We need a pick-and-place machine for flexible LED strip that works roll to roll. Our dealers keep hearing from strip factories that still cut the strip into sheets because their board machines can't handle a continuous web. I expect about 100 machines a year. Dealers install and service them, so it should arrive as one machine, and routine repairs should need only hand tools.

The strip is 240 to 260 mm wide and 0.1 to 0.5 mm thick. It comes from a reel stand on the left and leaves for an oven on the right, with a slack loop on each side. Both neighbours run it 900 mm above the floor. I want 50,000 parts an hour when one LED repeats in a pattern that suits the machine, placed within ±0.05 mm and up to 5 mm from the strip's edges. Most parts are LEDs and chips from 0201 up. Now and then there's one of 15 x 15 x 16 mm and 5 g. It has to hold 104 tapes of 8 mm at once, in the electric feeders our dealers already stock: 14.6 mm wide, 525 mm long, 24 V, with two 4 mm nose pins 20 mm apart.

With its covers shut it must stay within 2500 mm along the strip, 2300 mm deep and 1900 mm high, and under 2.5 tonnes. Supplies are 220 V single phase, 50 Hz, 1.5 kW, and air at 0.4 to 0.6 MPa. Nobody may be able to reach the moving heads, and opening a cover over them must stop them. People will lean on it: allow 500 N where the strip leaves, and 200 N where it enters and wherever a keyboard or mouse stands.

---

**What 50,000 parts an hour asks**

1. **Pick and place in groups.** The rate is 13.9 parts a second, too fast for single parts. The feeders are 14.6 mm wide, so I set them at 16 mm pitch and give the nozzles the same pitch. Ten nozzles can then pick at once, and place at once where the LED pitch allows it.

2. **Feeders on two sides.** One row of 104 stations is 104 × 16 = 1664 mm long. Two banks of 52 take 832 mm each and fit a cabinet 1400 mm wide. The strip attachments add 840 mm, giving 2240 mm. A single row would make that about 3070 mm, against a limit of 2500.

3. **Two beams, each with one head of ten.** I estimate beam and head at 39 + 13.4 = 52.4 kg. At the motors' continuous 580 N that gives 11 m/s². From the pick line to the strip's far edge is 545 mm, so a move takes 0.545/2 + 2/11 = 0.45 s. With about 0.13 s each to pick and to place, a cycle lasts 1.17 s. One head gives 31,000 parts an hour and loses. Two give 62,000, one picking while the other places.

**Two beams on one pair of rails**

4. **Linear motors for Y.** Ball screws of 20 mm lead would turn at 6000 rpm for 2 m/s, and each beam would need its own pair running past the other's. With linear motors both beams share the magnet tracks and the size 25 rails. Each beam end has its own 290 N coil and read head, because the rails are 1200 mm apart and a beam driven at one end would yaw.

5. **End stops.** A beam at 2 m/s carries ½ × 52.4 × 2² = 105 J, which goes into two 75 J absorbers. Absorbers between the beams leave 8 mm between the heads when pressed home.

6. **Extruded beams.** The beam is a ribbed 6063-T6 box, 110 × 166 mm in its main section and 1292 mm long. Its section is constant, and 200 a year justify a die. Only the sole and the rail seats with their shoulders are milled. One end is dowelled to its saddle; the other finds its place before it is bolted.

7. **X travel of ±430 mm.** Every station can be reached, but the outermost only by six of the ten nozzles. All ten reach the middle 44 of 52. More travel would need a wider cabinet.

**Ten spindles in 160 mm**

8. **Modules 15 mm wide.** A tubular motor pushes each slide in line with its nozzle, and a hollow-shaft motor turns the nozzle. A spring of 2.9 to 7 N lifts the 1.2 N slide when power fails, so no brake is needed. At full stroke, holding against it takes 7 − 1.2 = 5.8 N of the motor's 8 N.

9. **Inspection on the way.** A line camera travels 178 mm under the nozzles during the move, in about 0.12 s at full speed. Raised tips stand 46 mm above the strip. A 16 mm part on the nozzle and another on the strip leave 14 mm, and the camera's arm is 8 mm thick. This sets the 50 mm Z stroke.

10. **Three nozzle sizes.** At −80 kPa a 1 mm bore holds 0.06 N, enough for LEDs. An 0201 is 0.6 × 0.3 mm and would enter that bore, so 20 nozzles of 0.2 mm bore come in the box and are changed by hand. Each holds 0.0025 N, and a chip of 0.3 mg needs less than 0.0001 N. A 5 g part at 40 m/s², with friction of 0.5, needs 0.005 × 40/0.5 + 0.05 = 0.45 N. A 5 mm bore gives 1.6 N. Each side stores five such nozzles, since 15 mm parts, 21 mm across corners when turned, fit only every second spindle.

**Holding and drawing a thin web**

11. **Suction and edge clamps.** Two aluminium plates with 120 suction holes hold the strip flat. Clamp blades cover 3 mm at each edge. Blades, jaws and edge guides sit on slots, to suit 240 to 260 mm. The pins that guide a clamp bar are tightened once they stand in their bushes, so hole spacing cannot jam it.

12. **A gripper shuttle, not rollers.** Rollers could touch only the narrow margins and might slip. The shuttle grips both edges and pulls 330 mm at a stroke. A 0.32 N m servo on a 10 mm lead gives 2π × 0.32/0.01 = 201 N, about 180 N after losses.

**A base that keeps the rails true**

13. **Welded S235.** Both beams together can push with 3.6 kN. On 2200 kg that is 1.6 m/s²; a machine of half the mass would shake twice as much. Girders and pads are milled in one clamping after stress relief, so rails, lane and feeder banks share one datum.

14. **Feeder location.** Two hardened bushes per station take the nose pins. One dowel places the locating bar. The other stands in a slot and only squares it.

**Keeping hands out**

15. **Hoods and openings.** The strip slot is 19 mm high above the strip and 150 mm from the heads. Under the lane's outfeed end, gaps of 58 mm beside the ball screw would lead inside. A folded 2 mm guard on the table's bed closes them, but for 15 mm at each side, more than 120 mm from the heads. Two empty stations side by side would open a 33 mm gap, so 52 blanks come in the box, each with a feeder's outline, pins and clamp. One in every second empty station leaves 17 mm. Feeders and blanks come out by hand, so two missing neighbours must also stop the heads; the model has no such sensing yet. Hood switches and stop buttons start a powered stop: at 1800 N a beam halts from 2 m/s in about 60 mm. Torque is removed 0.3 s later.

16. **Moving cables.** Each beam and each head has an energy chain of 50 mm bend radius. A small one carries the jaws' hoses.

**Making**

- Base: laser- and flame-cut plate with sawn bar, welded, stress relieved, milled, tapped and painted.
- Cover frame: sawn box section, welded and powder coated.
- Covers: mostly DC01 sheet, laser cut, folded and powder coated; the hood panes are acrylic, bent hot. No press tools at 100 machines a year.
- Head bodies, carriages, saddles and slides: milled 6061-T6, only the head bodies anodised.
- Bought: feeders, guides, motors, scales, cylinders, cameras, drives and chains.

**Assembly and service**

1. Finish the base, fit its feet, then fit the electrics.
2. Slide in the strip lane, built on the bench, from the infeed end, then fit the feeder banks.
3. Fit rails, magnet tracks and saddles, then the complete gantries.
4. Lower the cover frame over them and connect the Y chains.
5. Fit the lower covers, outfeed table, columns, hoods, roof and loop sensors.
6. Slide in the feeders and calibrate.

Side doors open to the electrics. Screws are metric socket heads.

**Check against the brief**

- Size: met without the jaws' cover, 2240 × 2070 × 1650 mm; 1715 mm high at the 900 mm line. The jaws' cover may add up to 260 mm to the length. An open hood reaches into the aisle.
- Mass: met, 2200 kg.
- Line height: met. The strip runs at 835 mm with the feet in; wound out 65 mm, their locknuts still hold on 20 of 21.5 mm. That leaves almost nothing for an uneven floor, where a low foot needs packing.
- Rate: to be tested. A pull takes about 1 s; with 200 parts per pull that costs 8%, leaving 57,000 an hour before the cap on the drives' power. LED pitches that don't match 16 mm are slower.
- ±0.05 mm: to be tested. Scales read to 1 µm, and cameras see marks and parts.
- Edge distance: met, 3 mm of the 5 allowed.
- Strip width: met, 240 to 260 mm. Holding 0.1 mm strip flat: to be tested.
- Slack loops: to be tested. Each has a sensor 432 mm below the line, and a pull shifts its foot by about 165 mm.
- Parts: met for holding and clearance, from 0201 with the finest nozzles up to 15 × 15 × 16 mm. Picking ten 0201 chips at once: to be tested. Large parts need wider feeders, which take several stations.
- 104 feeders: met, 2 × 52 stations. All 52 on a side would draw 21 A from a 10 A supply, so the control must run at most ten at a time.
- 1.5 kW: met on average, by a cap in the control, but not shown together with 50,000 parts an hour. Short peaks, and the rate that the cap leaves: to be tested. At rated force the heads and blower draw 27 A at 48 V, or 1.3 kW, before the beam motors. Starting both beams twice a cycle adds 4 × 105/1.17 = 360 W, which makes 1.7 kW. The computer's 150 W and up to 480 W from the two 24 V supplies bring it to 2.3 kW. So the control lengthens the pauses, in which springs hold the spindles up, until drives and blower average 700 W. With supplies of 90% efficiency the mains then give (700 + 480)/0.9 + 150 = 1460 W. If every move took rated force, that would leave (700 − 150)/(1300 − 150 + 360) = 36% of the rate, or 21,000 an hour, and less with the X motors and the linear motors' heat. What normal moves leave has to be worked out; if under 50,000, the buyer must be asked for more power.
- Air: at 0.4 MPa a clamp's two cylinders pull about 185 N and each jaw about 135 N; the grip that the strip needs has to be worked out. Vacuum at that pressure: to be tested.
- Leaning: met at the outfeed table, whose plate sees 41 MPa with 500 N in mid-span, and with 200 N at the infeed ramp (about 95 MPa) and the mouse shelf (about 75 MPa). Their metals yield at 205 MPa or more. Keyboard tray: to be tested. It sees about 80 MPa itself, but each of its two screws pulls with 1.2 kN on a rivet nut in 2 mm sheet. The jaws' cover: to be tested with 500 N.
- Guarding: missed at the jaws and at the feeder banks, and to be tested once both are covered. The gripper shuttle runs outside the covers, and its jaws, which open 15 mm, have no guard. A hinged cover, with a switch like the hoods', must enclose their whole travel and bear the 500 N of leaning. Its length has to be worked out. Between each apron and the feeders above it 78 mm are open, and from there an arm needs only about 437 + 105 = 542 mm to reach the heads. Beside each outermost feeder 37 mm are open to the column. Both gaps need fixed sheets. Whether the heads halt before a hand passes an opened hood must be calculated, delays of switches and relay included.
- Dealer service: to be tested.
- Arriving as one machine: open. The base needs lifting points, which aren't in the model yet.
- Cost at 100 a year: not costed.

The model still lacks the jaws' cover, the sheets at the feeder banks, the blanks for empty stations, the sensing of missing feeders, the base's lifting points and the finest nozzles.

Two more points stay open. Wipers are the guides' only seals, so the guides' life needs a test. The beams have no brakes, so a mains failure relies on shorted coils and the absorbers; how far a beam then coasts is still to be worked out.

design.py (build123d, millimetres) builds the pieces and their assembly, and ends with product, the parts list, where each made piece names the folder of its shop programs. Part 1 of 6:

FILE: design.py
"""Twin-gantry pick-and-place machine for roll-to-roll LED strip: 2 beams, 20 spindles, 104 feeder stations."""

import math
from contextlib import contextmanager
from dataclasses import dataclass, replace

from build123d import *


X, Y, Z = Vector(1, 0, 0), Vector(0, 1, 0), Vector(0, 0, 1)
HERE, TURNED = Location(), Rot(0, 0, 180)  # the rear half is the front half turned round
CAP, BUTTON = "ISO4762", "ISO7380"
PITCH = {2: 0.4, 2.5: 0.45, 3: 0.5, 4: 0.7, 5: 0.8, 6: 1, 8: 1.25, 10: 1.5, 20: 1.5, 24: 3}  # M20 is the fine thread of the shock absorbers
TAP_DRILL = {2: 1.6, 2.5: 2.05, 3: 2.5, 4: 3.3, 5: 4.2, 6: 5, 8: 6.8, 10: 8.5, 20: 18.5, 24: 21}
CLEARANCE = {2: 2.4, 2.5: 2.9, 3: 3.4, 4: 4.5, 5: 5.5, 6: 6.6, 8: 9, 10: 11}
COUNTERBORE = {2.5: 5.5, 3: 6.5, 4: 8, 5: 10, 6: 11}
LEAD_IN, RIVET_D, RIVET_THREAD = 0.5, 6.1, (-8, -3)
HEAD_D = {CAP: {2: 3.8, 2.5: 4.5, 3: 5.5, 4: 7, 5: 8.5, 6: 10, 8: 13, 10: 16}, BUTTON: {3: 5.7, 4: 7.6, 5: 9.5}}


def about(middle, size):
    """A span (from, to) of that size."""
    return (middle - size / 2, middle + size / 2)


def beyond(start, size):
    return tuple(sorted((start, start + size)))


def inset(span, by):
    return (span[0] + by, span[1] - by)


def mid(span):
    return (span[0] + span[1]) / 2


def extent(span):
    return span[1] - span[0]


def row(count, pitch, middle=0):
    return [middle + (k - (count - 1) / 2) * pitch for k in range(count)]


def grid(xs, ys, zs):
    xs, ys, zs = (v if isinstance(v, (list, tuple)) else [v] for v in (xs, ys, zs))
    return [Vector(x, y, z) for x in xs for y in ys for z in zs]


def turned_about(x, y):
    return Pos(2 * x, 2 * y) * TURNED


def point_at(place, point):
    return (place * Pos(Vector(point))).position


def way_at(place, way):
    return point_at(place, way) - place.position


@dataclass(frozen=True)
class Bolts:
    """A screw pattern. Its points lie on the tapped face; the heads bear at `grip` along `out`, `sunk` deep in their piece."""
    d: float
    length: float
    grip: float
    out: Vector
    points: list
    head: str = CAP
    sunk: float = 0

    @property
    def depth(self):
        return math.ceil(self.length - self.grip + 1.5 * PITCH[self.d])

    def at(self, place):
        return replace(self, out=way_at(place, self.out), points=[point_at(place, p) for p in self.points])

    def hand(self, side):
        """The pattern on the right (1) or the left (-1)."""
        return replace(self, out=Vector(side * self.out.X, self.out.Y, self.out.Z), points=[Vector(side * p.X, p.Y, p.Z) for p in self.points])

    def both_ends(self):
        """The pattern at the front and at the rear of the right side."""
        return self, self.hand(-1).at(TURNED)


# ---------------------------------------------------------------- sizes: cabinet
SHEET, STOUT, SEAM = 2, 3, 1  # covers; sheet that bears a hand or a spring
FRONT, ROOF_Z, WAIST_Z, SKIRT_Z, TOP_Z = -895, 1432, 612, 130, 1650
COLUMN_X, COLUMN_R, COLUMN_BACK = (452, 700), 40, -800
COLUMN_MID = mid(COLUMN_X)
INNER_CHEEK_X, OUTER_CHEEK_X = beyond(COLUMN_X[0], STOUT), beyond(COLUMN_X[1], -SHEET)
BAND_Z = (WAIST_Z, 675)
LEG_X, LEG_FRONT, LEG_RETURN = (424, 696), -885, 28
LEG_MID = mid(LEG_X)
RECESS_Y, RECESS_TOP, RECESS_SIDE_TOP = -665, 457, 530
POCKET_W, PEG_POCKET_Z, SERVICE_POCKET_Z, PEG_POCKET_DEPTH, SERVICE_POCKET_DEPTH = 222, (405, 519), (422, 536), 16, 30
PEG_FLOOR, SERVICE_FLOOR = LEG_FRONT + PEG_POCKET_DEPTH, LEG_FRONT + SERVICE_POCKET_DEPTH
PEGS = grid(row(2, 136, -LEG_MID), PEG_FLOOR, 467)
PEG_D, PEG_LENGTH, PEG_THREAD, PEG_STUD = 10, 14, 5, 10
SERVICE_Z, GRILLE_D, LOWER_GRILLE = 491, 80, (542, 295)
POWER_BUTTON, USB_AT = Vector(LEG_MID - 74, SERVICE_FLOOR, SERVICE_Z), Vector(LEG_MID + 74, SERVICE_FLOOR + SHEET, SERVICE_Z)
FAN_AT = Vector(LEG_MID, SERVICE_FLOOR + SHEET, SERVICE_Z)
ISOLATOR_AT, GLAND_AT, AIR_INLET_AT = Vector(-610, LEG_FRONT, 450), Vector(-620, LEG_FRONT, 250), Vector(620, LEG_FRONT, 250)  # on the rear legs
PANEL_HOLE, PANEL_THREAD = 22.4, 22  # IEC 60947-5-1 22 mm mounting
APRON_X, APRON_Y, APRON_Z = about(0, 834), (-880, -817), (533, 669)
CHUTE_MID, CHUTE_W, CHUTE_MOUTH, CHUTE_Y, CHUTE_KNEE = 216, 360, 292, (-660, -440), 508
FOOT_X, FOOT_Y, FOOT_D, FOOT_H, FOOT_THREAD, BOSS_D, BOSS_H = 606, 730, 164, 242, 24, 66, 48
TOWERS, TOWER_D, TOWER_WAY_D = grid(616, (-320, 700), ROOF_Z), 60, 22
PORTAL_Y, PORTAL_STEP, SLOT_Y, PORTAL_TOP = about(0, 370), 800, about(0, 312), 854  # ISO 13857: a slot of 19 over the strip, 150 from the heads
BAY_PANEL_Y, BAY_FLANGE, DOOR_Y, DOOR_FLANGE, DOOR_OPEN = about(0, 398), 26, (202, 775), 20, 110
DOOR_AXIS, DOOR_HINGE_Z, DOOR_HINGE_W, KNUCKLE_D, KNUCKLE_W = Vector(LEG_X[1] + 5, DOOR_Y[1] + 2), (230, 540), 40, 9, 10
LOCK_AT, LOCK_FLATS, CAM_Z, CAM_SQUARE = Vector(LEG_X[1], DOOR_Y[0] + 30, 385), 20, beyond(BAY_FLANGE + 0.3, 3), 6

# ---------------------------------------------------------------- sizes: hood
HOOD_X, PANE_T, HOOD_BEND = about(0, 896), 4, 16
HOOD_FRONT, HOOD_BACK, HOOD_FLANGE, PANE_BACK = FRONT + PANE_T, -605, 22, -650
TRIM_Z, GUARD_KNEE, GUARD_LIP, GUARD_ANGLE = (1001, 1044), 926, 29, 58
SLOT_COLUMNS, SLOT_ROWS, LIP_ROWS, SLOT_SIZE = row(15, 57.5), row(7, 9.4, 965.5), (11.5, 20.5), (46, 4.6)
GRIP_X, GRIP_Z, GRIP_DEPTH = about(0, 584), (1013, 1040), 24
STUD_X, STUD_D, STUD_HEAD, STUD_THREAD, STUD_LENGTH = row(2, 816), 30, 4, 5, 14
FRONT_STUDS, TOP_STUDS = grid(STUD_X, FRONT, 1082), grid(STUD_X, -690, ROOF_Z + PANE_T)
HINGE_X, HINGE_Y, HINGE_Z, HINGE_W, HOOD_OPEN, HOOD_STOP_T = row(2, 780), -602, 1438, 60, 70, 3  # beside the ribs that the gas springs push on
HOOD_RIB_X, STAY_X, STAY_TOP, STAY_FOOT = (423, 426), 439, Vector(0, -680, 1300), Vector(0, -760, 1060)  # gas springs
STAY_SHUT = (STAY_TOP - STAY_FOOT).length
HINGE_AT = Vector(0, HINGE_Y, HINGE_Z)
STAY_OPEN = (HINGE_AT + (STAY_TOP - HINGE_AT).rotate(Axis.X, -HOOD_OPEN) - STAY_FOOT).length
SWITCH_X, SWITCH_Y, SWITCH_Z = beyond(COLUMN_X[0], -18), beyond(HOOD_FRONT + SHEET + 4, 50), (1005, 1035)
SWITCH_WAY, SWITCH_WAY_D = Vector(COLUMN_X[0], SWITCH_Y[1] + 24, mid(SWITCH_Z)), 16
BUMPER_D, BUMPER_LENGTH = 20, 20
BUFFER_X, BUFFER_Y, BUFFER_Z = beyond(COLUMN_X[0], -25), beyond(HOOD_FRONT + SHEET + BUMPER_LENGTH, 40), about(975, 30)

# ---------------------------------------------------------------- sizes: console
CONSOLE_Y, CONSOLE_Z = -945, (1082, 1282)
CONSOLE_OUTLINE = [(FRONT, CONSOLE_Z[1]), (CONSOLE_Y, CONSOLE_Z[1]), (CONSOLE_Y, CONSOLE_Z[0] + 22), (CONSOLE_Y - 7, CONSOLE_Z[0]), (FRONT, CONSOLE_Z[0])]
PANEL_X, PANEL_Y, PANEL_Z = about(COLUMN_MID, 232), beyond(CONSOLE_Y, -SHEET), (1107, 1260)
BUTTONS, STOP_AT = grid(row(3, 49, 550), PANEL_Y[0], row(2, 60, mid(PANEL_Z))), Vector(650, PANEL_Y[0], mid(PANEL_Z))
SHELF_FRONT, SHELF_Z, TRAY_Z, SHELF_LIP, SHELF_HOLE = -1035, (924, 1017), (1018, 1055), 15, Vector(COLUMN_MID, FRONT, 950)
MONITOR_X, MONITOR_Y, MONITOR_Z, BEZEL = beyond(COLUMN_X[0] - SEAM, 270), (-980, -944), (1289, 1490), 12
SHELF_WAY_D, MONITOR_WAY_D = 22, 36
MONITOR_LEAD, MONITOR_OFFSET = Vector(mid(MONITOR_X), MONITOR_Y[1], MONITOR_Z[0] + 30), mid(MONITOR_X) - COLUMN_MID

# ---------------------------------------------------------------- sizes: welded base
SOLE_X, SOLE_Y, SOLE_Z = inset(LEG_X, SHEET), about(0, 1760), (132, 157)
DECK_X, DECK_Y, DECK_Z, TONGUE_X, TONGUE_Y = about(0, 1396), about(0, 1640), (614, 644), 702, about(0, 340)
WALL_X, WALL_Z = beyond(SOLE_X[0], 20), (SOLE_Z[1], DECK_Z[0])
CROSS_WALL_Y, RIB_Y = (-380, -360), (-798, -778)
Y_RAIL_X, SEAT_STOCK, DATUM_H, DATUM_W = 600, 5, 3, 6  # what is milled off the seats after welding; the shoulders that guides lie against
GIRDER_X, GIRDER_Y, GIRDER_Z = about(Y_RAIL_X, 70), about(0, 1540), (873, 980)
PIER_X, PIER_Y = about(Y_RAIL_X, 50), (GIRDER_Y[0] + 40, -270)
DECK_PAD_X, DECK_PAD_Z, TABLE_PAD_X, TABLE_PAD_Z = about(0, 30), beyond(DECK_Z[1], 20), beyond(TONGUE_X, -25), beyond(DECK_Z[1], 70)
TIE_Y, TIE_Z = beyond(APRON_Y[0] + SHEET, 10), (535, 565)
TAPE_WAY_X, DECK_WAY_X, WALL_WAY_Z = (22, 403), (260, 400), (175, 235)

# ---------------------------------------------------------------- sizes: cover frame
TUBE_WALL, TUBE_R = 2.5, 4
POST_X, POST_Y, FRAME_Z = beyond(DECK_X[1], -30), about(COLUMN_BACK, 40), beyond(ROOF_Z - SHEET, -30)
SHOE_X, SHOE_Z = (586, POST_X[1]), beyond(DECK_Z[1], 6)
STUB_X, CROSS_RAIL_Y, PURLIN_X = (COLUMN_X[0] + 4, POST_X[0]), (-600, -560), about(COLUMN_X[0], 40)
TROUGH_X, TROUGH_Z, TROUGH_WALL = beyond(POST_X[1], -64), (1212, 1242), 3

# ---------------------------------------------------------------- sizes: feeder bank
NOZZLE_PITCH, LINE_Z, PICK_Y = 16, 835, -420
PICK_Z = LINE_Z - 1  # the tape, in the window of its guide
STATIONS = row(52, NOZZLE_PITCH)
FEEDER_W, FEEDER_Y, FEEDER_TOP = 14.6, (-925, -400), 907
BANK_X, BANK_Y, BANK_Z, KEEL_W, KEEL_H = about(0, 896), (-815, -380), (750, 762), 6, 3
BANK_POSTS, BANK_POST_T, HORN = row(3, 425), 20, 70
STIFFENER_X, STIFFENER_Y, STIFFENER_Z = about(0, 792), beyond(BANK_Y[0] + HORN + 5, 20), beyond(BANK_Z[0], -45)
LOCATOR_X, LOCATOR_Y, LOCATOR_Z, PIN_Z, PIN_D = about(0, 880), (FEEDER_Y[1], BANK_Y[1]), beyond(BANK_Z[1], 40), (772, 792), 4
BUSH_D, BUSH_SEAT, BUSH_LENGTH, LOCATOR_DOWELS = 7, 6.98, 12, grid(inset(LOCATOR_X, 9), mid(LOCATOR_Y), BANK_Z[1])  # DIN 179
DOWEL_SLOT_L, DOWEL_SLOT_W, DOWEL_SLOT_DEPTH = 8, 6.05, 10  # for the locating bar's second dowel
BOARD_T, BUS_BOARD, BUS_BOARD_Z, BUS_STATIONS, CONTACT_Z = 2, (207, 56), 802, 13, 814
BUS_BOARDS, BUS_HOLES, BUS_PLUG = row(4, BUS_STATIONS * NOZZLE_PITCH), grid((-88, -24, 24, 88), -20, 0), Vector(-72, -8)
SOCKET_H = 8.5  # the 2.54 mm sockets stand on the side of the board that faces the feeders, over the locating bar
BARRIER_AT = Vector(434, -520, BANK_Z[1])

# ---------------------------------------------------------------- sizes: strip lane
LANE_W = 262  # takes strip of 240 to 260
LANE_X, LANE_Y, LANE_Z, WING_X, WING_Y = about(0, 1380), about(0, 344), (803, 815), about(0, 320), about(0, 500)
VACUUM_Z, SUCTION_X, SUCTION_Y, CHANNEL_W, CHANNEL_H = (LANE_Z[1], LINE_Z), row(12, 40, 250), row(5, 50), 16, 12
STRIP_RAIL_Y, STRIP_RAIL_Z = beyond(-LANE_W / 2, -12), VACUUM_Z
EDGE_X, EDGE_Y, EDGE_Z, EDGE_TRAVEL = (458, 558), (-151, -125.5), beyond(LINE_Z, 3), 10  # set for strip of 250
TRESTLES, TRESTLE_T, TRESTLE_FOOT = (-520, -180, 180, 520), 20, 205
STRIP_W, MARGIN = 250, 3  # blades and jaws slide on slots, as the edge guides do, and cover only this margin
CLAMP_X, CLAMP_Y, CLAMP_LIFT = about(0, 900), beyond(STRIP_RAIL_Y[0] - 1, -20), 6
CLAMP_RODS, CLAMP_GUIDES = grid(row(2, 600), mid(CLAMP_Y), LANE_Z[0]), grid(row(2, 670), mid(CLAMP_Y), LANE_Z[1])
GUIDE_PIN_D, GUIDE_PIN_LENGTH, GUIDE_COLLAR_D, GUIDE_COLLAR_H, GUIDE_BUSH_D, GUIDE_BUSH_SEAT = 10, 48, 18, 5, 16, 15.98
CLAMP_Z, BLADE_Y, BLADE_Z = beyond(LINE_Z + CLAMP_LIFT, -12), (CLAMP_Y[0] - 3, MARGIN - STRIP_W / 2), beyond(LINE_Z + CLAMP_LIFT, SHEET)
MAGAZINE_X, MAGAZINE_Y, MAGAZINE_Z = about(-55, 200), (-240, -215), beyond(LANE_Z[1], 25)
CRADLE_Z = beyond(MAGAZINE_Z[1], 3)
FORK_Z = beyond(CRADLE_Z[1] + 4, SHEET)
NOZZLE_SLOTS = grid(row(10, NOZZLE_PITCH, mid(MAGAZINE_X)), MAGAZINE_Y[1] + 10, CRADLE_Z[1])
BIN_X, BIN_Y, BIN_H = (65, 150), (-245, -185), 18

# ---------------------------------------------------------------- sizes: outfeed table, shuttle and loop guides
BED_X, BED_Y, BED_Z = (660, 1204), about(0, 330), (733, 745)
MOUNT_X, BRACE_T, BRACE_TIP, BRACE_ROOT_Z = beyond(TONGUE_X, 10), 15, 1086, 540
STANDS, STAND_T, STAND_Y, STAND_ARCH = (729, 1175), 10, about(0, 310), 804
TABLE_X, TABLE_Y, TABLE_Z = (LANE_X[1] + 2, 1234), about(0, 224), beyond(LINE_Z, -6)
SIDE_BAR_X, SIDE_BAR_Y, SIDE_BAR_Z = (704, 1252), beyond(STAND_Y[0], -10), (LANE_Z[1], LINE_Z + 5)
SHUTTLE_X, SHUTTLE_TOP, SHUTTLE_RANGE, SCREW_Z, SHUTTLE_RAILS = about(857, 44), 780, (-70, 260), 762, row(2, 210)
SHUTTLE_MID, SHUTTLE_RAIL_X, SHUTTLE_BLOCK_TOP = mid(SHUTTLE_X), (750, 1150), BED_Z[1] + 13
NUT_X, NUT_D, BUFFER_T = (SHUTTLE_X[0] - 13, SHUTTLE_X[1] + 1), 24, 5
THREAD_X = (NUT_X[0] + SHUTTLE_RANGE[0] - BUFFER_T, NUT_X[1] + SHUTTLE_RANGE[1] + BUFFER_T)
HOUSING_X, BEARING_D, BEARING_SEAT, BEARING_BORE, BEARING_W = beyond(THREAD_X[0], -25), 22, 21.98, 8, 7  # bearing 608
MOTOR_PLATE_X, SERVO_PILOT, COUPLING_X, COUPLING_SCREWS = beyond(BED_X[0], -10), 30, (664, 692), (5, 23)
JAW_Y, ANVIL_Z, JAW_LIFT = (-152, -114), beyond(LINE_Z, -10), 15
JAW_Z, JAW_RODS = beyond(LINE_Z + JAW_LIFT, 10), grid(row(2, 18, SHUTTLE_MID), -141, LINE_Z + JAW_LIFT)
THROTTLE_AT, THROTTLE_THREAD, THROTTLE_STUD = Vector(SHUTTLE_X[1], JAW_RODS[0].Y, 808), 5, 4
HOSE_CHAIN_Y, HOSE_CHAIN_H, HOSE_CHAIN_WALL, HOSE_BEND_X, HOSE_ANCHOR_X, HOSE_TOW_X = about(60, 26), 10, 1.5, 790, 945, SHUTTLE_X[0] + 16
HOSE_WAY_X, HOSE_UNDER = beyond(HOSE_ANCHOR_X + 2, 30), BED_Z[0] - 10
GUIDE_X, GUIDE_Y, GUIDE_FOOT_Z = (-964, -620), beyond(STRIP_RAIL_Y[0], -10), 700
ARM_X, ARM_Z, ARM_SIZE, ROD_Y, ROD_D, SENSOR_Z = (-988, -MOUNT_X[1]), 276, 25, -140, 10, 403
INFEED_ROD_X, INFEED_ROD_Z, OUTFEED_ROD_X, OUTFEED_ROD_Z, ROD_THREAD = -974, (ARM_Z, 608), 1192, (364, BED_Z[1] - 1), 14
SENSOR_SWIVEL, SENSOR_TAIL = 30, 46  # the rods stand beside the strip; the sensors look outward and across it, at the hanging loops
INFEED_SENSOR, OUTFEED_SENSOR = Pos(INFEED_ROD_X, ROD_Y, SENSOR_Z) * Rot(0, 0, -SENSOR_SWIVEL), Pos(OUTFEED_ROD_X, ROD_Y, SENSOR_Z) * Rot(0, 0, 180 + SENSOR_SWIVEL)

# ---------------------------------------------------------------- sizes: gantry, y from its row of nozzles
ABSORBER_D, ABSORBER_BODY, ABSORBER_STROKE, ABSORBER_CAP = 20, 65, 15, 6  # 75 J each; at 2 m/s a gantry brings 105 J to two, a head 27 J to one
HEAD_COVER_Y, HEAD_GAP = 84, 8  # the gap is left between the two heads when their dampers are pressed home
DAMPER_TIP = HEAD_COVER_Y + HEAD_GAP / 2 + ABSORBER_STROKE
Y_RANGE, X_RANGE, Z_STROKE = (-10, -2 * (PICK_Y + DAMPER_TIP)), (-430, 430), 50
Y_RAIL_LENGTH, Y_BLOCK_W, RAIL_PITCH = 1410, 48, 60
BEAM_X, BEAM_Y, BEAM_Z, BEAM_FLANGE, BEAM_FOOT, BEAM_RECESS = about(0, 1292), (-190, -80), (1040, 1206), 22, 10, 8
BEAM_MID = mid(BEAM_Y)
OTHER_END = turned_about(0, BEAM_MID)
SADDLE_X, SADDLE_Y, SADDLE_Z, Y_BLOCKS = (560, 676), about(BEAM_MID, 250), (GIRDER_Z[1] + 40, BEAM_Z[0]), row(2, 160, BEAM_MID)
Y_TRACK_X, Y_TRACK_Z, Y_TRACK_LENGTH, TRACK_GAP = beyond(GIRDER_X[1], 50), (882, 1000), 480, 0.4
Y_TRACKS, Y_COIL_X, Y_SCALE_X = row(3, Y_TRACK_LENGTH), mid(Y_TRACK_X), 570
DAMPER_LENGTH, BEAM_DOWELS = DAMPER_TIP - SADDLE_Y[1], grid(SADDLE_X[0] + 9, inset(BEAM_Y, -BEAM_FLANGE / 2), BEAM_Z[0])  # one end is doweled, the other finds its place
Y_STOP_Y, STOP_POST = beyond(PICK_Y + SADDLE_Y[0] + Y_RANGE[0] - ABSORBER_STROKE - ABSORBER_CAP, -56), 30
X_MOTOR_Z, X_RAIL_LENGTH, X_BLOCKS = 1122, 1090, row(2, 130)
X_RAILS, X_TRACK_Y, X_SCALE_Z = row(2, 100, X_MOTOR_Z), beyond(BEAM_Y[1] - BEAM_RECESS, 10), 1198
X_TRACK_LENGTH, X_END_TRACK_LENGTH, X_POLE_PITCH, X_TRACK_HOLE_PITCH = 288, 384, 24, 96  # three modules in a row, each of whole pole pairs
X_END_TRACKS = row(2, X_TRACK_LENGTH + X_END_TRACK_LENGTH)
X_RAIL_W = 15
X_DATUMS = [z - X_RAIL_W / 2 for z in X_RAILS]
CARRIAGE_X, CARRIAGE_Y, CARRIAGE_Z = about(0, 204), beyond(BEAM_Y[1] + 28, 16), (995, 1333)
X_STOP_X = beyond(CARRIAGE_X[1] + X_RANGE[1] + ABSORBER_STROKE + ABSORBER_CAP, 40)
Y_ABSORBER, X_ABSORBER = Vector(Y_RAIL_X, Y_STOP_Y[1], mid(SADDLE_Z)), Vector(X_STOP_X[0], mid(CARRIAGE_Y), X_MOTOR_Z)
CLIPS, CLIP_MOTOR, CLIP_ENCODER = row(6, 200), Vector(0, BEAM_Y[0] - 3.6, 1085), Vector(0, BEAM_Y[0] - 2.1, 1077)
CHAIN_W, CHAIN_H, CHAIN_R, CHAIN_PITCH, CHAIN_WALL = 50, 25, 50, 30, 3
X_CHAIN_AT, X_CHAIN_RUN, X_CHAIN_BACK = Pos(96, -157, BEAM_Z[1] + SHEET) * TURNED, 225, 405
Y_CHAIN_AT, Y_CHAIN_RUN, Y_CHAIN_BACK = Pos(mid(TROUGH_X), -122, TROUGH_Z[0] + TROUGH_WALL) * Rot(0, 0, 90), 375, 135
MAST_Y, MAST_T = about(-110, 50), 3

# ---------------------------------------------------------------- sizes: head
OVERTRAVEL = 4  # below the strip; the nozzle's sprung tip takes it up
SPINDLES, TIP_Z, MODULE_W = row(10, NOZZLE_PITCH), LINE_Z - OVERTRAVEL + Z_STROKE, 15
HEAD_Y, HEAD_Z, HEAD_CHEEK_X, HEAD_FRONT = beyond(CARRIAGE_Y[1], 16), (906, 1170), (81, 89), 15
NOZZLE_NECK, HOLDER_D, HOLDER_Z, SHAFT_D, SET_SCREW_Z = 10, 10, beyond(TIP_Z + 12, 22), 4, TIP_Z + 29
SLIDE_Y, SLIDE_Z, SLIDE_WEB, SLIDE_FOOT, SLIDE_ARM = (HEAD_Y[1] + 6, 8), beyond(HOLDER_Z[1] + 4, 92), 4.7, 4, 6
R_MOTOR_Z, Z_BLOCK_Z, Z_BLOCK_THREAD = beyond(SLIDE_Z[0] + SLIDE_FOOT, 40), beyond(SLIDE_Z[1] - 10, -20), 1.5
Z_RAIL_Z, Z_DATUM_H, Z_SEAT_W = (Z_BLOCK_Z[0] - Z_STROKE, Z_BLOCK_Z[1] + 3), 0.8, 13
PAD_Z = beyond(Z_RAIL_Z[0], -4)
STATOR_Z, THRUST_ROD_D = beyond(SLIDE_Z[1] + 2, 80), 6
SPRING_D, SPRING_WIRE, SPRING_FITTED, SPRING_FREE, SPRING_COILS = 8, 0.6, 80, 115, 34  # 2.9 to 7 N on a slide that weighs 1.2 N
SPRING_CAP_D, SPRING_CAP_H = 11, 5
MANIFOLD_X, MANIFOLD_Y, MANIFOLD_Z, PORT_D = about(0, 184), beyond(HEAD_FRONT, 20), (1026, 1066), 4.5
PORTS, SEAL_D, SEAL_DEPTH, SEAL_CORD = grid(SPINDLES, MANIFOLD_Y[1], mid(MANIFOLD_Z)), 6.8, 0.8, 1
HEAD_BOARD, HEAD_BOARD_Z, SPACER_H, HEAD_PLUG, VALVE_PLUG_Y = (178, 74), 1129, 6, Vector(-62, 30), -28
HEAD_BOARD_HOLES = grid(row(2, 2 * mid(HEAD_CHEEK_X)), row(2, 64), 0)
HEAD_DRIVES, HEAD_DRIVE_Z = row(2, 100), 1265
HEAD_COVER_Z, HEAD_COVER_T = (1175, 1330), 1.5
SCAN_PARK, SCAN_Z, SCAN_BASE, SCAN_H = -89, 924, 4, 20  # the part camera parks beyond either end of the row of nozzles
SCAN_X, SCAN_STROKE = about(SCAN_PARK, 36), -2 * SCAN_PARK
CAMERA_Y, CAMERA_TOP, PRISM_Z = beyond(HEAD_Y[0] - SCAN_H, -30), SCAN_Z + 20, (LINE_Z + 20, TIP_Z - 18)  # clear of parts 16 high, on the strip and on the nozzles
HUB_X, HUB_Y, HUB_Z = about(0, 60), beyond(CARRIAGE_Y[0], -34), about(1268, 60)
DOWELS, DOWEL_D, DOWEL_PRESS, DOWEL_SLIP = grid(row(2, 192), CARRIAGE_Y[1], 1090), 6, 5.98, 6.03

# ---------------------------------------------------------------- sizes: electrics
CHASSIS_X, CHASSIS_Y, CHASSIS_Z, CHASSIS_FLANGE, TERMINAL_Z = beyond(WALL_X[1], 20), about(0, 1440), (245, 600), 24, 360
UNITS = {  # width, height, depth, places on the right chassis, places on the left one
    "Servo drive": (55, 170, 160, (-660, -580, -500, -50), (-660, -580, -500)),
    "Head supply": (85, 190, 128, (-405,), (-405,)),
    "Control supply": (63, 125, 113, (-310,), (-310,)),
    "Terminal block": (150, 50, 110, (-180,), (-180,)),
    "Computer": (270, 180, 170, (180,), ()),
    "Safety relay": (23, 100, 115, (390,), ()),
    "Contactor": (45, 80, 95, (455, 515), ()),
    "Mains filter": (55, 110, 60, (590,), ()),
    "Breaker": (36, 85, 75, (665,), ()),
    "Valve island": (110, 70, 60, (), (160,)),
    "Dump valve": (50, 100, 70, (), (272,)),
    "Earth bar": (20, 144, 20, (346,), (520,)),
    "Air unit": (100, 170, 70, (), (380,)),
}
EARTH_WAYS = 12


# ---------------------------------------------------------------- screw patterns
def cover_screws(out, points):
    return Bolts(4, 8, SHEET, out, points, BUTTON)


def rivet_screws(out, points, grip=SHEET):
    """Into the rivet nuts of a sheet or tube."""
    return Bolts(4, 10 if grip <= STOUT else 12, grip, out, points, BUTTON)


LEG_INNER_SCREWS = cover_screws(-X, grid(WALL_X[0], LEG_FRONT + 18, (200, 490)))
LEG_OUTER_SCREWS = cover_screws(X, grid(SOLE_X[1], (-860, -820), mid(SOLE_Z)))
RECESS_SCREWS = cover_screws(-X, grid(WALL_X[0], (-830, -700), (200, 430)))
BAY_SOLE_SCREWS = cover_screws(X, grid(SOLE_X[1], row(3, 160), mid(SOLE_Z)))
BAY_DECK_SCREWS = Bolts(4, 40, extent(DECK_Z), Z, grid(LEG_X[1] - 16, inset(BAY_PANEL_Y, 14), DECK_Z[0]))
JAMB_SCREWS = Bolts(4, 16, 6, X, grid(SOLE_X[1] - DOOR_AXIS.X, -11, row(2, 24)), BUTTON)
DOOR_SCREWS = rivet_screws(X, grid(LEG_X[1] - DOOR_AXIS.X, 17, row(2, 24)), 4)
DOOR_HINGES = {end: [Pos(DOOR_AXIS.X, end * DOOR_AXIS.Y, z) * Rot(90 + 90 * end, 0, 0) for z in DOOR_HINGE_Z] for end in (-1, 1)}
DOORS = {"Left bay door": -1, "Right bay door": 1}
CAM_SCREW = Bolts(4, 8, 0.3, Z, grid(0, 0, CAM_Z[1] - 0.3), BUTTON)
ISOLATOR_SCREWS = Bolts(4, 16, 8 + SHEET, -Y, grid(row(2, 48, ISOLATOR_AT.X), LEG_FRONT + SHEET, row(2, 48, ISOLATOR_AT.Z)), BUTTON)
APRON_SCREWS = cover_screws(-Y, grid((-310, -137, 137, 310), TIE_Y[0], 547))
CHUTE_SCREWS = cover_screws(-Z, grid(row(2, 260), CHUTE_Y[0] - 14, DECK_Z[0]))
SHOE_BOLTS = Bolts(8, 20, 6, Z, grid((624, 648), COLUMN_BACK, DECK_Z[1]))
CHEEK_SCREWS = rivet_screws(X, grid(POST_X[1], COLUMN_BACK - 10, (700, 1340)))
SIDE_POST_SCREWS = CHEEK_SCREWS.at(Pos(0, 20))
SIDE_TOP_SCREWS = rivet_screws(X, grid(POST_X[1], row(2, 560), mid(FRAME_Z)))
SIDE_DECK_SCREWS = cover_screws(X, grid(DECK_X[1], row(2, 560), mid(DECK_Z)))
COLUMN_SCREWS = rivet_screws(Z, grid(row(2, 140, COLUMN_MID), COLUMN_BACK - 10, FRAME_Z[1]))
EAVE_END_SCREWS = COLUMN_SCREWS.at(Pos(0, 20))
EAVE_RAIL_SCREWS = rivet_screws(Z, grid(mid(POST_X), row(2, 400), FRAME_Z[1]))
EAVE_PURLIN_SCREWS = rivet_screws(Z, grid(mid(PURLIN_X) + 10, row(3, 520), FRAME_Z[1]))
ROOF_SCREWS = EAVE_PURLIN_SCREWS.at(Pos(-20, 0))
TOWER_SCREWS = rivet_screws(Z, [(36 * X).rotate(Axis.Z, a) for a in (0, 120, 240)], 4)
HINGE_FRAME_SCREWS = rivet_screws(Z, grid(row(2, 36), mid(CROSS_RAIL_Y), FRAME_Z[1]), 5)
HOOD_STOP_SCREWS = rivet_screws(Z, grid(row(3, 60), mid(CROSS_RAIL_Y), FRAME_Z[1]), HOOD_STOP_T + SHEET)
HINGE_HOOD_SCREWS = rivet_screws(Z, grid(row(2, 36), -626, ROOF_Z), 4)
GRIP_SCREWS = cover_screws(Y, grid(row(3, 250), HOOD_FRONT, mid(GRIP_Z) - 2))
SWITCH_SCREWS = Bolts(4, 25, 18, -X, grid(COLUMN_X[0], row(2, 22, mid(SWITCH_Y)), mid(SWITCH_Z)))
BUFFER_SCREWS = Bolts(5, 12, STOUT, X, grid(COLUMN_X[0], BUFFER_Y[1] - 10, row(2, 16, mid(BUFFER_Z))))
HOOD_BUMPER = Bolts(6, 10, 0, -Y, grid(BUFFER_X[0] + 11, BUFFER_Y[0], mid(BUFFER_Z)))
PANEL_SCREWS = rivet_screws(-Y, grid(row(3, 107, COLUMN_MID), CONSOLE_Y, row(2, 135, mid(PANEL_Z))))
SHELF_SCREWS = rivet_screws(-Y, grid(row(2, 214, COLUMN_MID), FRONT, (942, 963, 1003)), STOUT)
TRAY_SCREWS = rivet_screws(-Y, grid(row(2, 214, COLUMN_MID), FRONT, 1030), STOUT)
VESA_SCREWS = Bolts(4, 10, STOUT, Y, grid(row(2, 75, mid(MONITOR_X)), MONITOR_Y[1], row(2, 75, mid(MONITOR_Z))), BUTTON)  # VESA 75
BRACKET_SCREWS = rivet_screws(Z, grid(row(2, 44, COLUMN_MID), (-928, -906), CONSOLE_Z[1]), STOUT)
FAN_SCREWS = Bolts(4, 35, 25 + SHEET, -Y, grid(row(2, 71.5, FAN_AT.X), FAN_AT.Y + 25, row(2, 71.5, FAN_AT.Z)), BUTTON)  # 80 mm fan
USB_SCREWS = Bolts(3, 6, SHEET, -Y, grid(row(2, 30, USB_AT.X), USB_AT.Y, USB_AT.Z), BUTTON)
CHASSIS_SCREWS = Bolts(5, 12, SHEET, X, grid(WALL_X[1], row(3, 690), inset(CHASSIS_Z, 9)))
EARTH_SCREW = Bolts(5, 12, 1, X, grid(WALL_X[1], 745, 300))
FRAME_EARTH = Bolts(5, 6, 1, Z, grid(600, COLUMN_BACK, SHOE_Z[1]), BUTTON)
BAY_EARTH = Bolts(5, 12, SHEET + 1, X, grid(SOLE_X[1] - 1, 0, 400), BUTTON)
DOOR_EARTH = {end: BAY_EARTH.at(Pos(0, end * (DOOR_Y[1] - 45))) for end in (-1, 1)}
LEG_EARTH = BAY_EARTH.at(Pos(0, LEG_FRONT + 40))
COLUMN_EARTH = Bolts(5, 12, STOUT + 1, -X, grid(INNER_CHEEK_X[1] + 1, -845, 720), BUTTON)

BANK_POST_BOLTS = Bolts(8, 30, 20, Z, grid(0, row(2, 200, mid(BANK_Y)), DECK_PAD_Z[1]))
BANK_SCREWS = Bolts(4, 16, 7.5, Z, grid(0, (-800, -760, -435, -412), BANK_Z[0]), sunk=4.5)
STIFFENER_SCREWS = Bolts(4, 16, 7.5, Z, grid(row(4, 14 * NOZZLE_PITCH), mid(STIFFENER_Y), BANK_Z[0]), sunk=4.5)
LOCATOR_SCREWS = Bolts(5, 45, 34.5, Z, grid(row(5, 13 * NOZZLE_PITCH), mid(LOCATOR_Y), BANK_Z[1]), sunk=5.5)
BUS_SCREWS = Bolts(3, 6, BOARD_T, Y, [Vector(h.X, LOCATOR_Y[1], BUS_BOARD_Z + h.Y) for h in BUS_HOLES], BUTTON)
BARRIER_SCREWS = Bolts(3, 8, 3, Z, grid(0, row(2, 30), 0))

TRESTLE_BOLTS = Bolts(8, 30, 20, Z, grid(0, row(2, 2 * TRESTLE_FOOT - 28), DECK_PAD_Z[1]))
LANE_SCREWS = Bolts(6, 25, 12, Z, grid(0, row(2, 310), LANE_Z[0]))
VACUUM_SCREWS = Bolts(5, 20, 12, -Z, grid((110, 440, 660), row(2, 150), LANE_Z[1]))
STRIP_RAIL_SCREWS = Bolts(5, 20, 12, -Z, grid(row(6, 240), mid(STRIP_RAIL_Y), LANE_Z[1]))
EDGE_SCREWS = Bolts(4, 10, extent(EDGE_Z), Z, grid(inset(EDGE_X, 18), mid(STRIP_RAIL_Y), LINE_Z), BUTTON)
BLOWER_SCREWS = Bolts(5, 12, 4, -Z, grid(row(2, 116), row(2, 116), LANE_Z[0]))
CYLINDER_SCREWS = Bolts(5, 50, 40, -Z, [Vector(-12.5, -12.5, 0), Vector(12.5, 12.5, 0)])
CLAMP_SCREWS = Bolts(5, 16, 6.5, Z, [Vector(r.X, r.Y, CLAMP_Z[0]) for r in CLAMP_RODS], sunk=5.5)
GUIDE_PINS, GUIDE_PIN_SCREW = [Pos(g.X, g.Y, CLAMP_Z[0]) for g in CLAMP_GUIDES], replace(CLAMP_SCREWS, points=grid(0, 0, 0))
BLADE_SCREWS = Bolts(4, 10, SHEET, Z, grid(row(6, 168), mid(CLAMP_Y), CLAMP_Z[1]), BUTTON)
MAGAZINE_SCREWS = Bolts(5, 20, 12, -Z, grid(inset(MAGAZINE_X, 10), mid(MAGAZINE_Y), LANE_Z[1]))
FORK_SCREWS = Bolts(4, 16, FORK_Z[1] - MAGAZINE_Z[1], Z, grid(row(3, 72, mid(MAGAZINE_X)), mid(MAGAZINE_Y), MAGAZINE_Z[1]), BUTTON)
BIN_SCREWS = Bolts(4, 8, 1, Z, grid(row(2, 40, mid(BIN_X)), mid(BIN_Y), LANE_Z[1]), BUTTON)
RAMP_SCREWS = Bolts(5, 12, STOUT, -X, grid(LANE_X[0], row(3, 100), mid(LANE_Z)))
GUIDE_SCREWS = Bolts(5, 20, 10, -Y, grid((-675, -635), GUIDE_Y[1], mid(VACUUM_Z)))
BRACE_BOLTS = Bolts(10, 25, 10, X, grid(TONGUE_X, (-115, -30, 30, 115), inset(TABLE_PAD_Z, 16)))
HANGER_BOLTS = Bolts(10, 25, 10, -X, grid(-TONGUE_X, (-150, -110), mid(DECK_Z)))
BED_BRACE_SCREWS = Bolts(6, 16, 5.5, Z, grid(row(3, 130, 910), 0, BED_Z[0]), sunk=6.5)
BED_MOUNT_SCREWS = Bolts(5, 20, 12 + SHEET, Z, grid(mid(MOUNT_X), row(2, 280), BED_Z[0]))
STAND_SCREWS = Bolts(5, 20, 12, -Z, grid(0, row(2, 280), BED_Z[1]))
TABLE_SCREWS = Bolts(4, 30, 25, -Z, grid(0, row(2, 160), TABLE_Z[0]))
SIDE_BAR_SCREWS = Bolts(4, 16, 10, -Y, grid(0, STAND_Y[0], 822))
SHUTTLE_RAIL_SCREWS = Bolts(3, 10, 4, Z, grid(row(8, 50, mid(SHUTTLE_RAIL_X)), 0, BED_Z[1]), sunk=4)
SHUTTLE_BLOCK_SCREWS = Bolts(3, 16, 13, Z, grid(row(2, 20, SHUTTLE_MID), row(2, 20), SHUTTLE_BLOCK_TOP), sunk=9)
NUT_SCREWS = Bolts(4, 16, 8, -X, grid(SHUTTLE_X[0], row(2, 34), SCREW_Z))
HOUSING_SCREWS = Bolts(5, 40, 32, Z, grid(mid(HOUSING_X), row(2, 44), BED_Z[1]))
MOTOR_PLATE_SCREWS = Bolts(5, 20, 10, -X, grid(BED_X[0], row(2, 60), mid(BED_Z)))
SERVO_SCREWS = Bolts(4, 12, 5, -X, grid(MOTOR_PLATE_X[0], row(2, 32.5), row(2, 32.5, SCREW_Z)))  # 40 mm servo flange, PCD 46
ANVIL_SCREWS = Bolts(4, 60, 50.5, Z, grid(row(2, 32, SHUTTLE_MID), -126, SHUTTLE_TOP), sunk=4.5)
JAW_SCREWS = Bolts(3, 16, extent(JAW_Z), Z, JAW_RODS)
HOSE_ANCHOR_SCREWS = Bolts(3, 6, HOSE_CHAIN_WALL, Z, grid(HOSE_ANCHOR_X - 7, row(2, 10, mid(HOSE_CHAIN_Y)), BED_Z[1]), BUTTON)
HOSE_TOW_SCREWS = HOSE_ANCHOR_SCREWS.at(Pos(HOSE_TOW_X - HOSE_ANCHOR_X, 0, SHUTTLE_TOP - BED_Z[1]))

Y_RAIL_SCREWS = Bolts(6, 25, 13, Z, grid(Y_RAIL_X, row(24, RAIL_PITCH), GIRDER_Z[1]), sunk=9)  # size 25 profile rail
Y_TRACK_SCREWS = Bolts(6, 50, 41, X, grid(GIRDER_X[1], row(4, 120), Y_TRACK_Z[0] + 12), sunk=9)
Y_STOP_BOLTS = Bolts(8, 30, 18, Z, grid(row(2, 48, Y_RAIL_X), inset(Y_STOP_Y, 11), GIRDER_Z[1]))
DAMPER_STUD = Bolts(8, 14, 0, Y, grid(Y_RAIL_X, SADDLE_Y[1], mid(SADDLE_Z)))
Y_BLOCK_SCREWS = Bolts(6, 20, 13, Z, grid(row(2, 35, Y_RAIL_X), row(2, 35), SADDLE_Z[0]), sunk=7)
Y_COIL_SCREWS = Bolts(6, 20, 13, Z, grid(Y_COIL_X, row(4, 56, BEAM_MID), SADDLE_Z[0]), sunk=7)
Y_READER_SCREWS = Bolts(3, 16, 10, Z, grid(Y_SCALE_X, row(2, 24, BEAM_MID), SADDLE_Z[0]), sunk=10)
BEAM_BOLTS = Bolts(8, 25, BEAM_FOOT, Z, grid((Y_RAIL_X, 634), inset(BEAM_Y, -BEAM_FLANGE / 2), BEAM_Z[0]))
X_RAIL_SCREWS = Bolts(4, 20, 9.5, Y, grid(row(18, RAIL_PITCH), BEAM_Y[1], 0), sunk=5.5)  # size 15 profile rail
X_TRACK_SCREWS, X_END_TRACK_SCREWS = (Bolts(4, 12, 5, Y, grid(row(length // X_TRACK_HOLE_PITCH, X_TRACK_HOLE_PITCH), X_TRACK_Y[0], row(2, 54, X_MOTOR_Z)))
                                      for length in (X_TRACK_LENGTH, X_END_TRACK_LENGTH))
X_STOP_BOLTS = Bolts(6, 25, 15, Y, grid(inset(X_STOP_X, 8), X_TRACK_Y[0], row(2, 46, X_MOTOR_Z)))
CLIP_SCREW = Bolts(4, 16, 10, -Y, grid(0, BEAM_Y[0], CLIP_MOTOR.Z + 10), BUTTON)
X_BLOCK_SCREWS = Bolts(4, 16, 11.6, Y, grid(row(2, 26), CARRIAGE_Y[0], row(2, 26)), sunk=4.4)
X_COIL_SCREWS = Bolts(5, 16, 10, Y, grid(row(3, 70), CARRIAGE_Y[0], row(2, 30, X_MOTOR_Z)), sunk=6)
X_READER_SCREWS = Bolts(3, 16, 10, Y, grid(row(2, 24), CARRIAGE_Y[0], X_SCALE_Z), sunk=6)
X_TROUGH_SCREWS = cover_screws(Z, grid((-560, -220, 530), X_CHAIN_AT.position.Y, BEAM_Z[1]))
MAST_SCREWS = Bolts(5, 12, MAST_T, Z, grid(600, row(2, 24, mid(MAST_Y) - 4), BEAM_Z[1]))
CHAIN_SCREWS = Bolts(4, 12, CHAIN_WALL + MAST_T, Z, grid(12, row(2, 32), 2 * CHAIN_R + CHAIN_H - CHAIN_WALL), BUTTON)
TOW_SCREWS = Bolts(4, 12, MAST_T, Z, grid(row(2, 40, 70), mid(CARRIAGE_Y), CARRIAGE_Z[1]))
HEAD_SCREWS = Bolts(5, 25, 16, Y, grid(row(2, 192), CARRIAGE_Y[1], (1005, 1145)))
Z_RAIL_SCREWS = Bolts(2.5, 16, 13, -Y, grid(0, HEAD_Y[1], row(2, 45, mid(Z_RAIL_Z))), sunk=3)  # size 5 miniature rail, tapped
Z_BLOCK_SCREWS = Bolts(2, 6, SLIDE_WEB, Y, grid(row(2, 8), SLIDE_Y[0], mid(Z_BLOCK_Z)))
R_MOTOR_SCREWS = Bolts(2, 8, SLIDE_FOOT, -Z, [Vector(-5, -5, R_MOTOR_Z[0]), Vector(5, 5, R_MOTOR_Z[0])])
STATOR_SCREWS = Bolts(3, 16, 10, -Y, grid(0, HEAD_Y[1], row(2, 56, mid(STATOR_Z))), sunk=6)
MANIFOLD_SCREWS = Bolts(4, 30, 20, Y, grid(row(2, 2 * mid(HEAD_CHEEK_X)), HEAD_FRONT, inset(MANIFOLD_Z, 6)))
EJECTOR_SCREW = Bolts(3, 30, 24, Y, grid(0, MANIFOLD_Y[1], MANIFOLD_Z[1] - 7))
HEAD_BOARD_SCREWS = Bolts(3, 16, SPACER_H + BOARD_T, Y, [Vector(h.X, HEAD_FRONT, HEAD_BOARD_Z + h.Y) for h in HEAD_BOARD_HOLES])
MARK_CAMERA_SCREWS = Bolts(3, 35, 29, X, grid(HEAD_CHEEK_X[1], 0, (952, 978)))
SCAN_STAGE_SCREWS = Bolts(3, 16, 7.5, -Y, grid(row(3, 64), HEAD_Y[0], SCAN_Z), sunk=3.5)
PART_CAMERA_SCREWS = Bolts(3, 35, extent(CAMERA_Y), -Y, grid(row(2, 16, SCAN_PARK), CAMERA_Y[1], row(2, 22, SCAN_Z)))
HUB_SCREWS = Bolts(4, 10, 3, -Y, grid(0, CARRIAGE_Y[0], inset(HUB_Z, -8)))
HEAD_DRIVE_SCREWS = Bolts(4, 10, 3, Y, grid(0, CARRIAGE_Y[1], row(2, 108, HEAD_DRIVE_Z)))
HEAD_COVER_SCREWS = Bolts(4, 8, HEAD_COVER_T, X, grid(CARRIAGE_X[1], mid(CARRIAGE_Y), (1215, 1295)), BUTTON)


def anchor_screws(back, spacer=0):
    """Through the floor of a cable chain's fixed end."""
    return rivet_screws(Z, grid(12 - back, row(2, 32), -spacer), CHAIN_WALL + spacer)


def unit_screws(name):
    """Through the two lugs of a unit on a chassis."""
    return rivet_screws(X, grid(CHASSIS_X[1], 0, (TERMINAL_Z - 8, TERMINAL_Z + UNITS[name][1] + 8)), 3)


RIVET_NUTS = {  # piece: its wall, and the screws that go into it
    "Corner post": (TUBE_WALL, CHEEK_SCREWS, SIDE_POST_SCREWS),
    "Top rail": (TUBE_WALL, SIDE_TOP_SCREWS, EAVE_RAIL_SCREWS),
    "Cross rail": (TUBE_WALL, *(HINGE_FRAME_SCREWS.at(Pos(x, 0)) for x in HINGE_X), HOOD_STOP_SCREWS),
    "Purlin": (TUBE_WALL, EAVE_PURLIN_SCREWS, ROOF_SCREWS),
    "Frame stub": (TUBE_WALL, COLUMN_SCREWS, EAVE_END_SCREWS),
    "Y trough": (TROUGH_WALL, anchor_screws(Y_CHAIN_BACK).at(Pos(0, PICK_Y) * Y_CHAIN_AT)),
    "Console column": (SHEET, SHELF_SCREWS, TRAY_SCREWS),
    "Console": (SHEET, PANEL_SCREWS, BRACKET_SCREWS),
    "Inner cheek": (STOUT, SWITCH_SCREWS),
    "Bay panel": (SHEET, BAY_DECK_SCREWS),
    "Right roof": (SHEET, *(TOWER_SCREWS.at(Pos(t)) for t in TOWERS)),
    "Hood frame": (SHEET, *(HINGE_HOOD_SCREWS.at(Pos(x, 0)) for x in HINGE_X)),
    **{door: (SHEET, *(DOOR_SCREWS.at(hinge) for hinge in DOOR_HINGES[end])) for door, end in DOORS.items()},
    **{piece: (SHEET, *(unit_screws(name).at(Pos(0, y)) for name, unit in UNITS.items() for y in unit[3 + k])) for k, piece in enumerate(("Right chassis", "Left chassis"))},
}


# ---------------------------------------------------------------- features, used inside BuildPart
def rect(u, v, radius=0):
    return [(u[0], v[0], radius), (u[1], v[0], radius), (u[1], v[1], radius), (u[0], v[1], radius)]


def symmetric(half):
    """An outline from its right half."""
    return [*half, *((-p[0], *p[1:]) for p in reversed(half))]


def sketch(corners):
    """A face from corners (u, v) or (u, v, radius)."""
    points, ends, edges = [Vector(*c[:2]) for c in corners], [], []
    for k, (corner, p) in enumerate(zip(corners, points)):
        radius = corner[2] if len(corner) > 2 else 0
        a, b = (points[k - 1] - p).normalized(), (points[(k + 1) % len(points)] - p).normalized()
        half = math.radians(a.get_angle(b)) / 2
        setback = radius / math.tan(half)
        ends.append((p + a * setback, p + (a + b).normalized() * (radius / math.sin(half) - radius) if radius else None, p + b * setback))
    for (start, crown, end), following in zip(ends, ends[1:] + ends[:1]):
        if crown is not None:
            edges.append(Edge.make_three_point_arc(start, crown, end))
        if (following[0] - end).length > 1e-6:
            edges.append(Edge.make_line(end, following[0]))
    return Face(Wire(edges))

def offset_line(line, by):
    """The open line moved to its left."""
    points = [Vector(*p[:2]) for p in line]
    normals = [Z.cross((b - a).normalized()) for a, b in zip(points, points[1:])]
    return [tuple(p + (m + n) * (by / (1 + m.dot(n))))[:2] for p, m, n in zip(points, normals[:1] + normals, normals + normals[-1:])]


def folded(line, t=SHEET):
    """The section of sheet that lies to the left of the line. The inside radius is t, or a corner's third figure."""
    near, far = [p[:2] for p in line], offset_line(line, t)
    for k in range(1, len(line) - 1):
        a, b, c = (Vector(*p[:2]) for p in line[k - 1:k + 2])
        radius, left = line[k][2] if len(line[k]) > 2 else t, (b - a).cross(c - b).Z > 0
        near[k], far[k] = (*near[k], radius + t * left), (*far[k], radius + t * (not left))
    return near + far[::-1]


def pad(axis, span, *outlines, mode=Mode.ADD):
    """Extrudes outlines over a span: (y, z) along X, (x, z) along Y, (x, y) along Z, or along a plane's normal."""
    plane = axis if isinstance(axis, Plane) else Plane.YZ if axis == X else Plane.XZ if axis == Y else Plane.XY
    start = plane.offset(-span[1] if axis is Y else span[0])
    extrude([start * sketch(o) for o in outlines], amount=extent(span), dir=plane.z_dir, mode=mode)


def pocket(axis, span, *outlines):
    pad(axis, span, *outlines, mode=Mode.SUBTRACT)


def block(x, y, z):
    pad(Z, z, rect(x, y))


def boss(points, way, d, length, mode=Mode.ADD):
    with Locations(*[Plane(Vector(p), z_dir=way) for p in (points if isinstance(points, list) else [points])]):
        Cylinder(d / 2, length, align=(Align.CENTER, Align.CENTER, Align.MIN), mode=mode)


def bore(points, way, d, depth):
    boss(points, way, d, depth, Mode.SUBTRACT)


def seat(point, way, d, depth):
    """A fitted bore with its lead-in."""
    bore(point, way, d, depth)
    with Locations(Plane(Vector(point), z_dir=way)):
        Cone(d / 2 + LEAD_IN, d / 2, LEAD_IN, align=(Align.CENTER, Align.CENTER, Align.MIN), mode=Mode.SUBTRACT)


def spun(profile):
    """Revolves (radius, z) about Z."""
    revolve(Plane.XZ * sketch(profile), Axis.Z)


def hexagon(flats):
    return [tuple((X * (flats / math.sqrt(3))).rotate(Axis.Z, a))[:2] for a in range(0, 360, 60)]


def holes(steps):
    """Cuts round steps (start, way, diameter, depth) in one go."""
    add([Solid.make_cylinder(d / 2, depth, Plane(start, z_dir=way)) for start, way, d, depth in steps if depth], mode=Mode.SUBTRACT)


def drilled(*patterns):
    """Clearance holes and counterbores."""
    holes(step for b in patterns for p in b.points
          for step in ((p, b.out, CLEARANCE[b.d], b.grip), (p + b.out * b.grip, b.out, COUNTERBORE.get(b.d), b.sunk)))


def tapped(*patterns, through=0):
    """Threads at their major diameter: through a wall of that thickness, or blind, with the tap drill's run-on."""
    holes(step for b in patterns for p in b.points
          for step in ((p, -b.out, b.d, through or b.depth), (p - b.out * b.depth, -b.out, TAP_DRILL[b.d], 0 if through else math.ceil(2 * PITCH[b.d]))))


def rivet_holes(piece):
    wall, *patterns = RIVET_NUTS[piece]
    holes((p, -b.out, RIVET_D, wall) for b in patterns for p in b.points)


def shifted(pattern, xs=0, ys=0, zs=0):
    return [pattern.at(Pos(p)) for p in grid(xs, ys, zs)]


def pan(plane, u, v, depth, t=SHEET):
    """A tray whose underside lies on the plane, with four flanges and relieved corners."""
    relief = 2.5 * t
    pad(Plane(plane.origin, plane.y_dir, plane.x_dir), inset(u, relief), folded([(v[0], depth), (v[0], 0), (v[1], 0), (v[1], depth)], t))
    pad(Plane(plane.origin, plane.x_dir, -plane.y_dir), inset((-v[1], -v[0]), relief), folded([(u[0], depth), (u[0], 0), (u[1], 0), (u[1], depth)], t))


def grille(x, y, z):
    """Six rings of slots, parted by a cross, in an upright sheet whose front lies at y."""
    with BuildSketch(Plane.XZ.offset(-y)) as slots:
        with Locations((x, z)):
            for k in range(6):
                Circle(GRILLE_D / 2 - 6 * k)
                Circle(GRILLE_D / 2 - 6 * k - 3.5, mode=Mode.SUBTRACT)
            Rectangle(GRILLE_D + 2, 3, mode=Mode.SUBTRACT)
            Rectangle(3, GRILLE_D + 2, mode=Mode.SUBTRACT)
    extrude(slots.sketch, amount=SHEET, dir=Y, mode=Mode.SUBTRACT)


def tube(axis, span, u, v):
    pad(axis, span, rect(u, v, TUBE_R))
    pocket(axis, span, rect(inset(u, TUBE_WALL), inset(v, TUBE_WALL), TUBE_R - TUBE_WALL))


# ---------------------------------------------------------------- welded base
def make_sole_plate():
    with BuildPart() as p:
        block(SOLE_X, SOLE_Y, SOLE_Z)
        bore(grid(FOOT_X, (-FOOT_Y, FOOT_Y), SOLE_Z[0]), Z, FOOT_THREAD + 2, extent(SOLE_Z))
        tapped(*LEG_OUTER_SCREWS.both_ends(), BAY_SOLE_SCREWS)
    return p.part


def make_foot_boss():
    with BuildPart() as p:
        spun([(FOOT_THREAD / 2, 0), (BOSS_D / 2, 0), (BOSS_D / 2, BOSS_H - 2), (BOSS_D / 2 - 2, BOSS_H), (FOOT_THREAD / 2, BOSS_H)])
    return p.part


def make_side_wall():
    with BuildPart() as p:
        block(WALL_X, SOLE_Y, WALL_Z)
        pocket(X, WALL_X, rect(about(0, 520), WALL_WAY_Z, 25))  # cable way
        tapped(*LEG_INNER_SCREWS.both_ends(), *RECESS_SCREWS.both_ends(), CHASSIS_SCREWS, EARTH_SCREW)
    return p.part


def make_cross_wall():
    with BuildPart() as p:
        block((-WALL_X[0], WALL_X[0]), CROSS_WALL_Y, WALL_Z)
    return p.part


def make_leg_rib():
    x = (WALL_X[1], SOLE_X[1])
    with BuildPart() as p:
        block(x, RIB_Y, WALL_Z)
        pocket(Y, RIB_Y, rect(inset(x, 30), inset(WALL_Z, 35), 25))
        tapped(*(JAMB_SCREWS.at(hinge) for hinge in DOOR_HINGES[-1]))
    return p.part


def make_tie_bar():
    with BuildPart() as p:
        block((-WALL_X[0], WALL_X[0]), TIE_Y, TIE_Z)
        tapped(APRON_SCREWS, through=extent(TIE_Y))
    return p.part
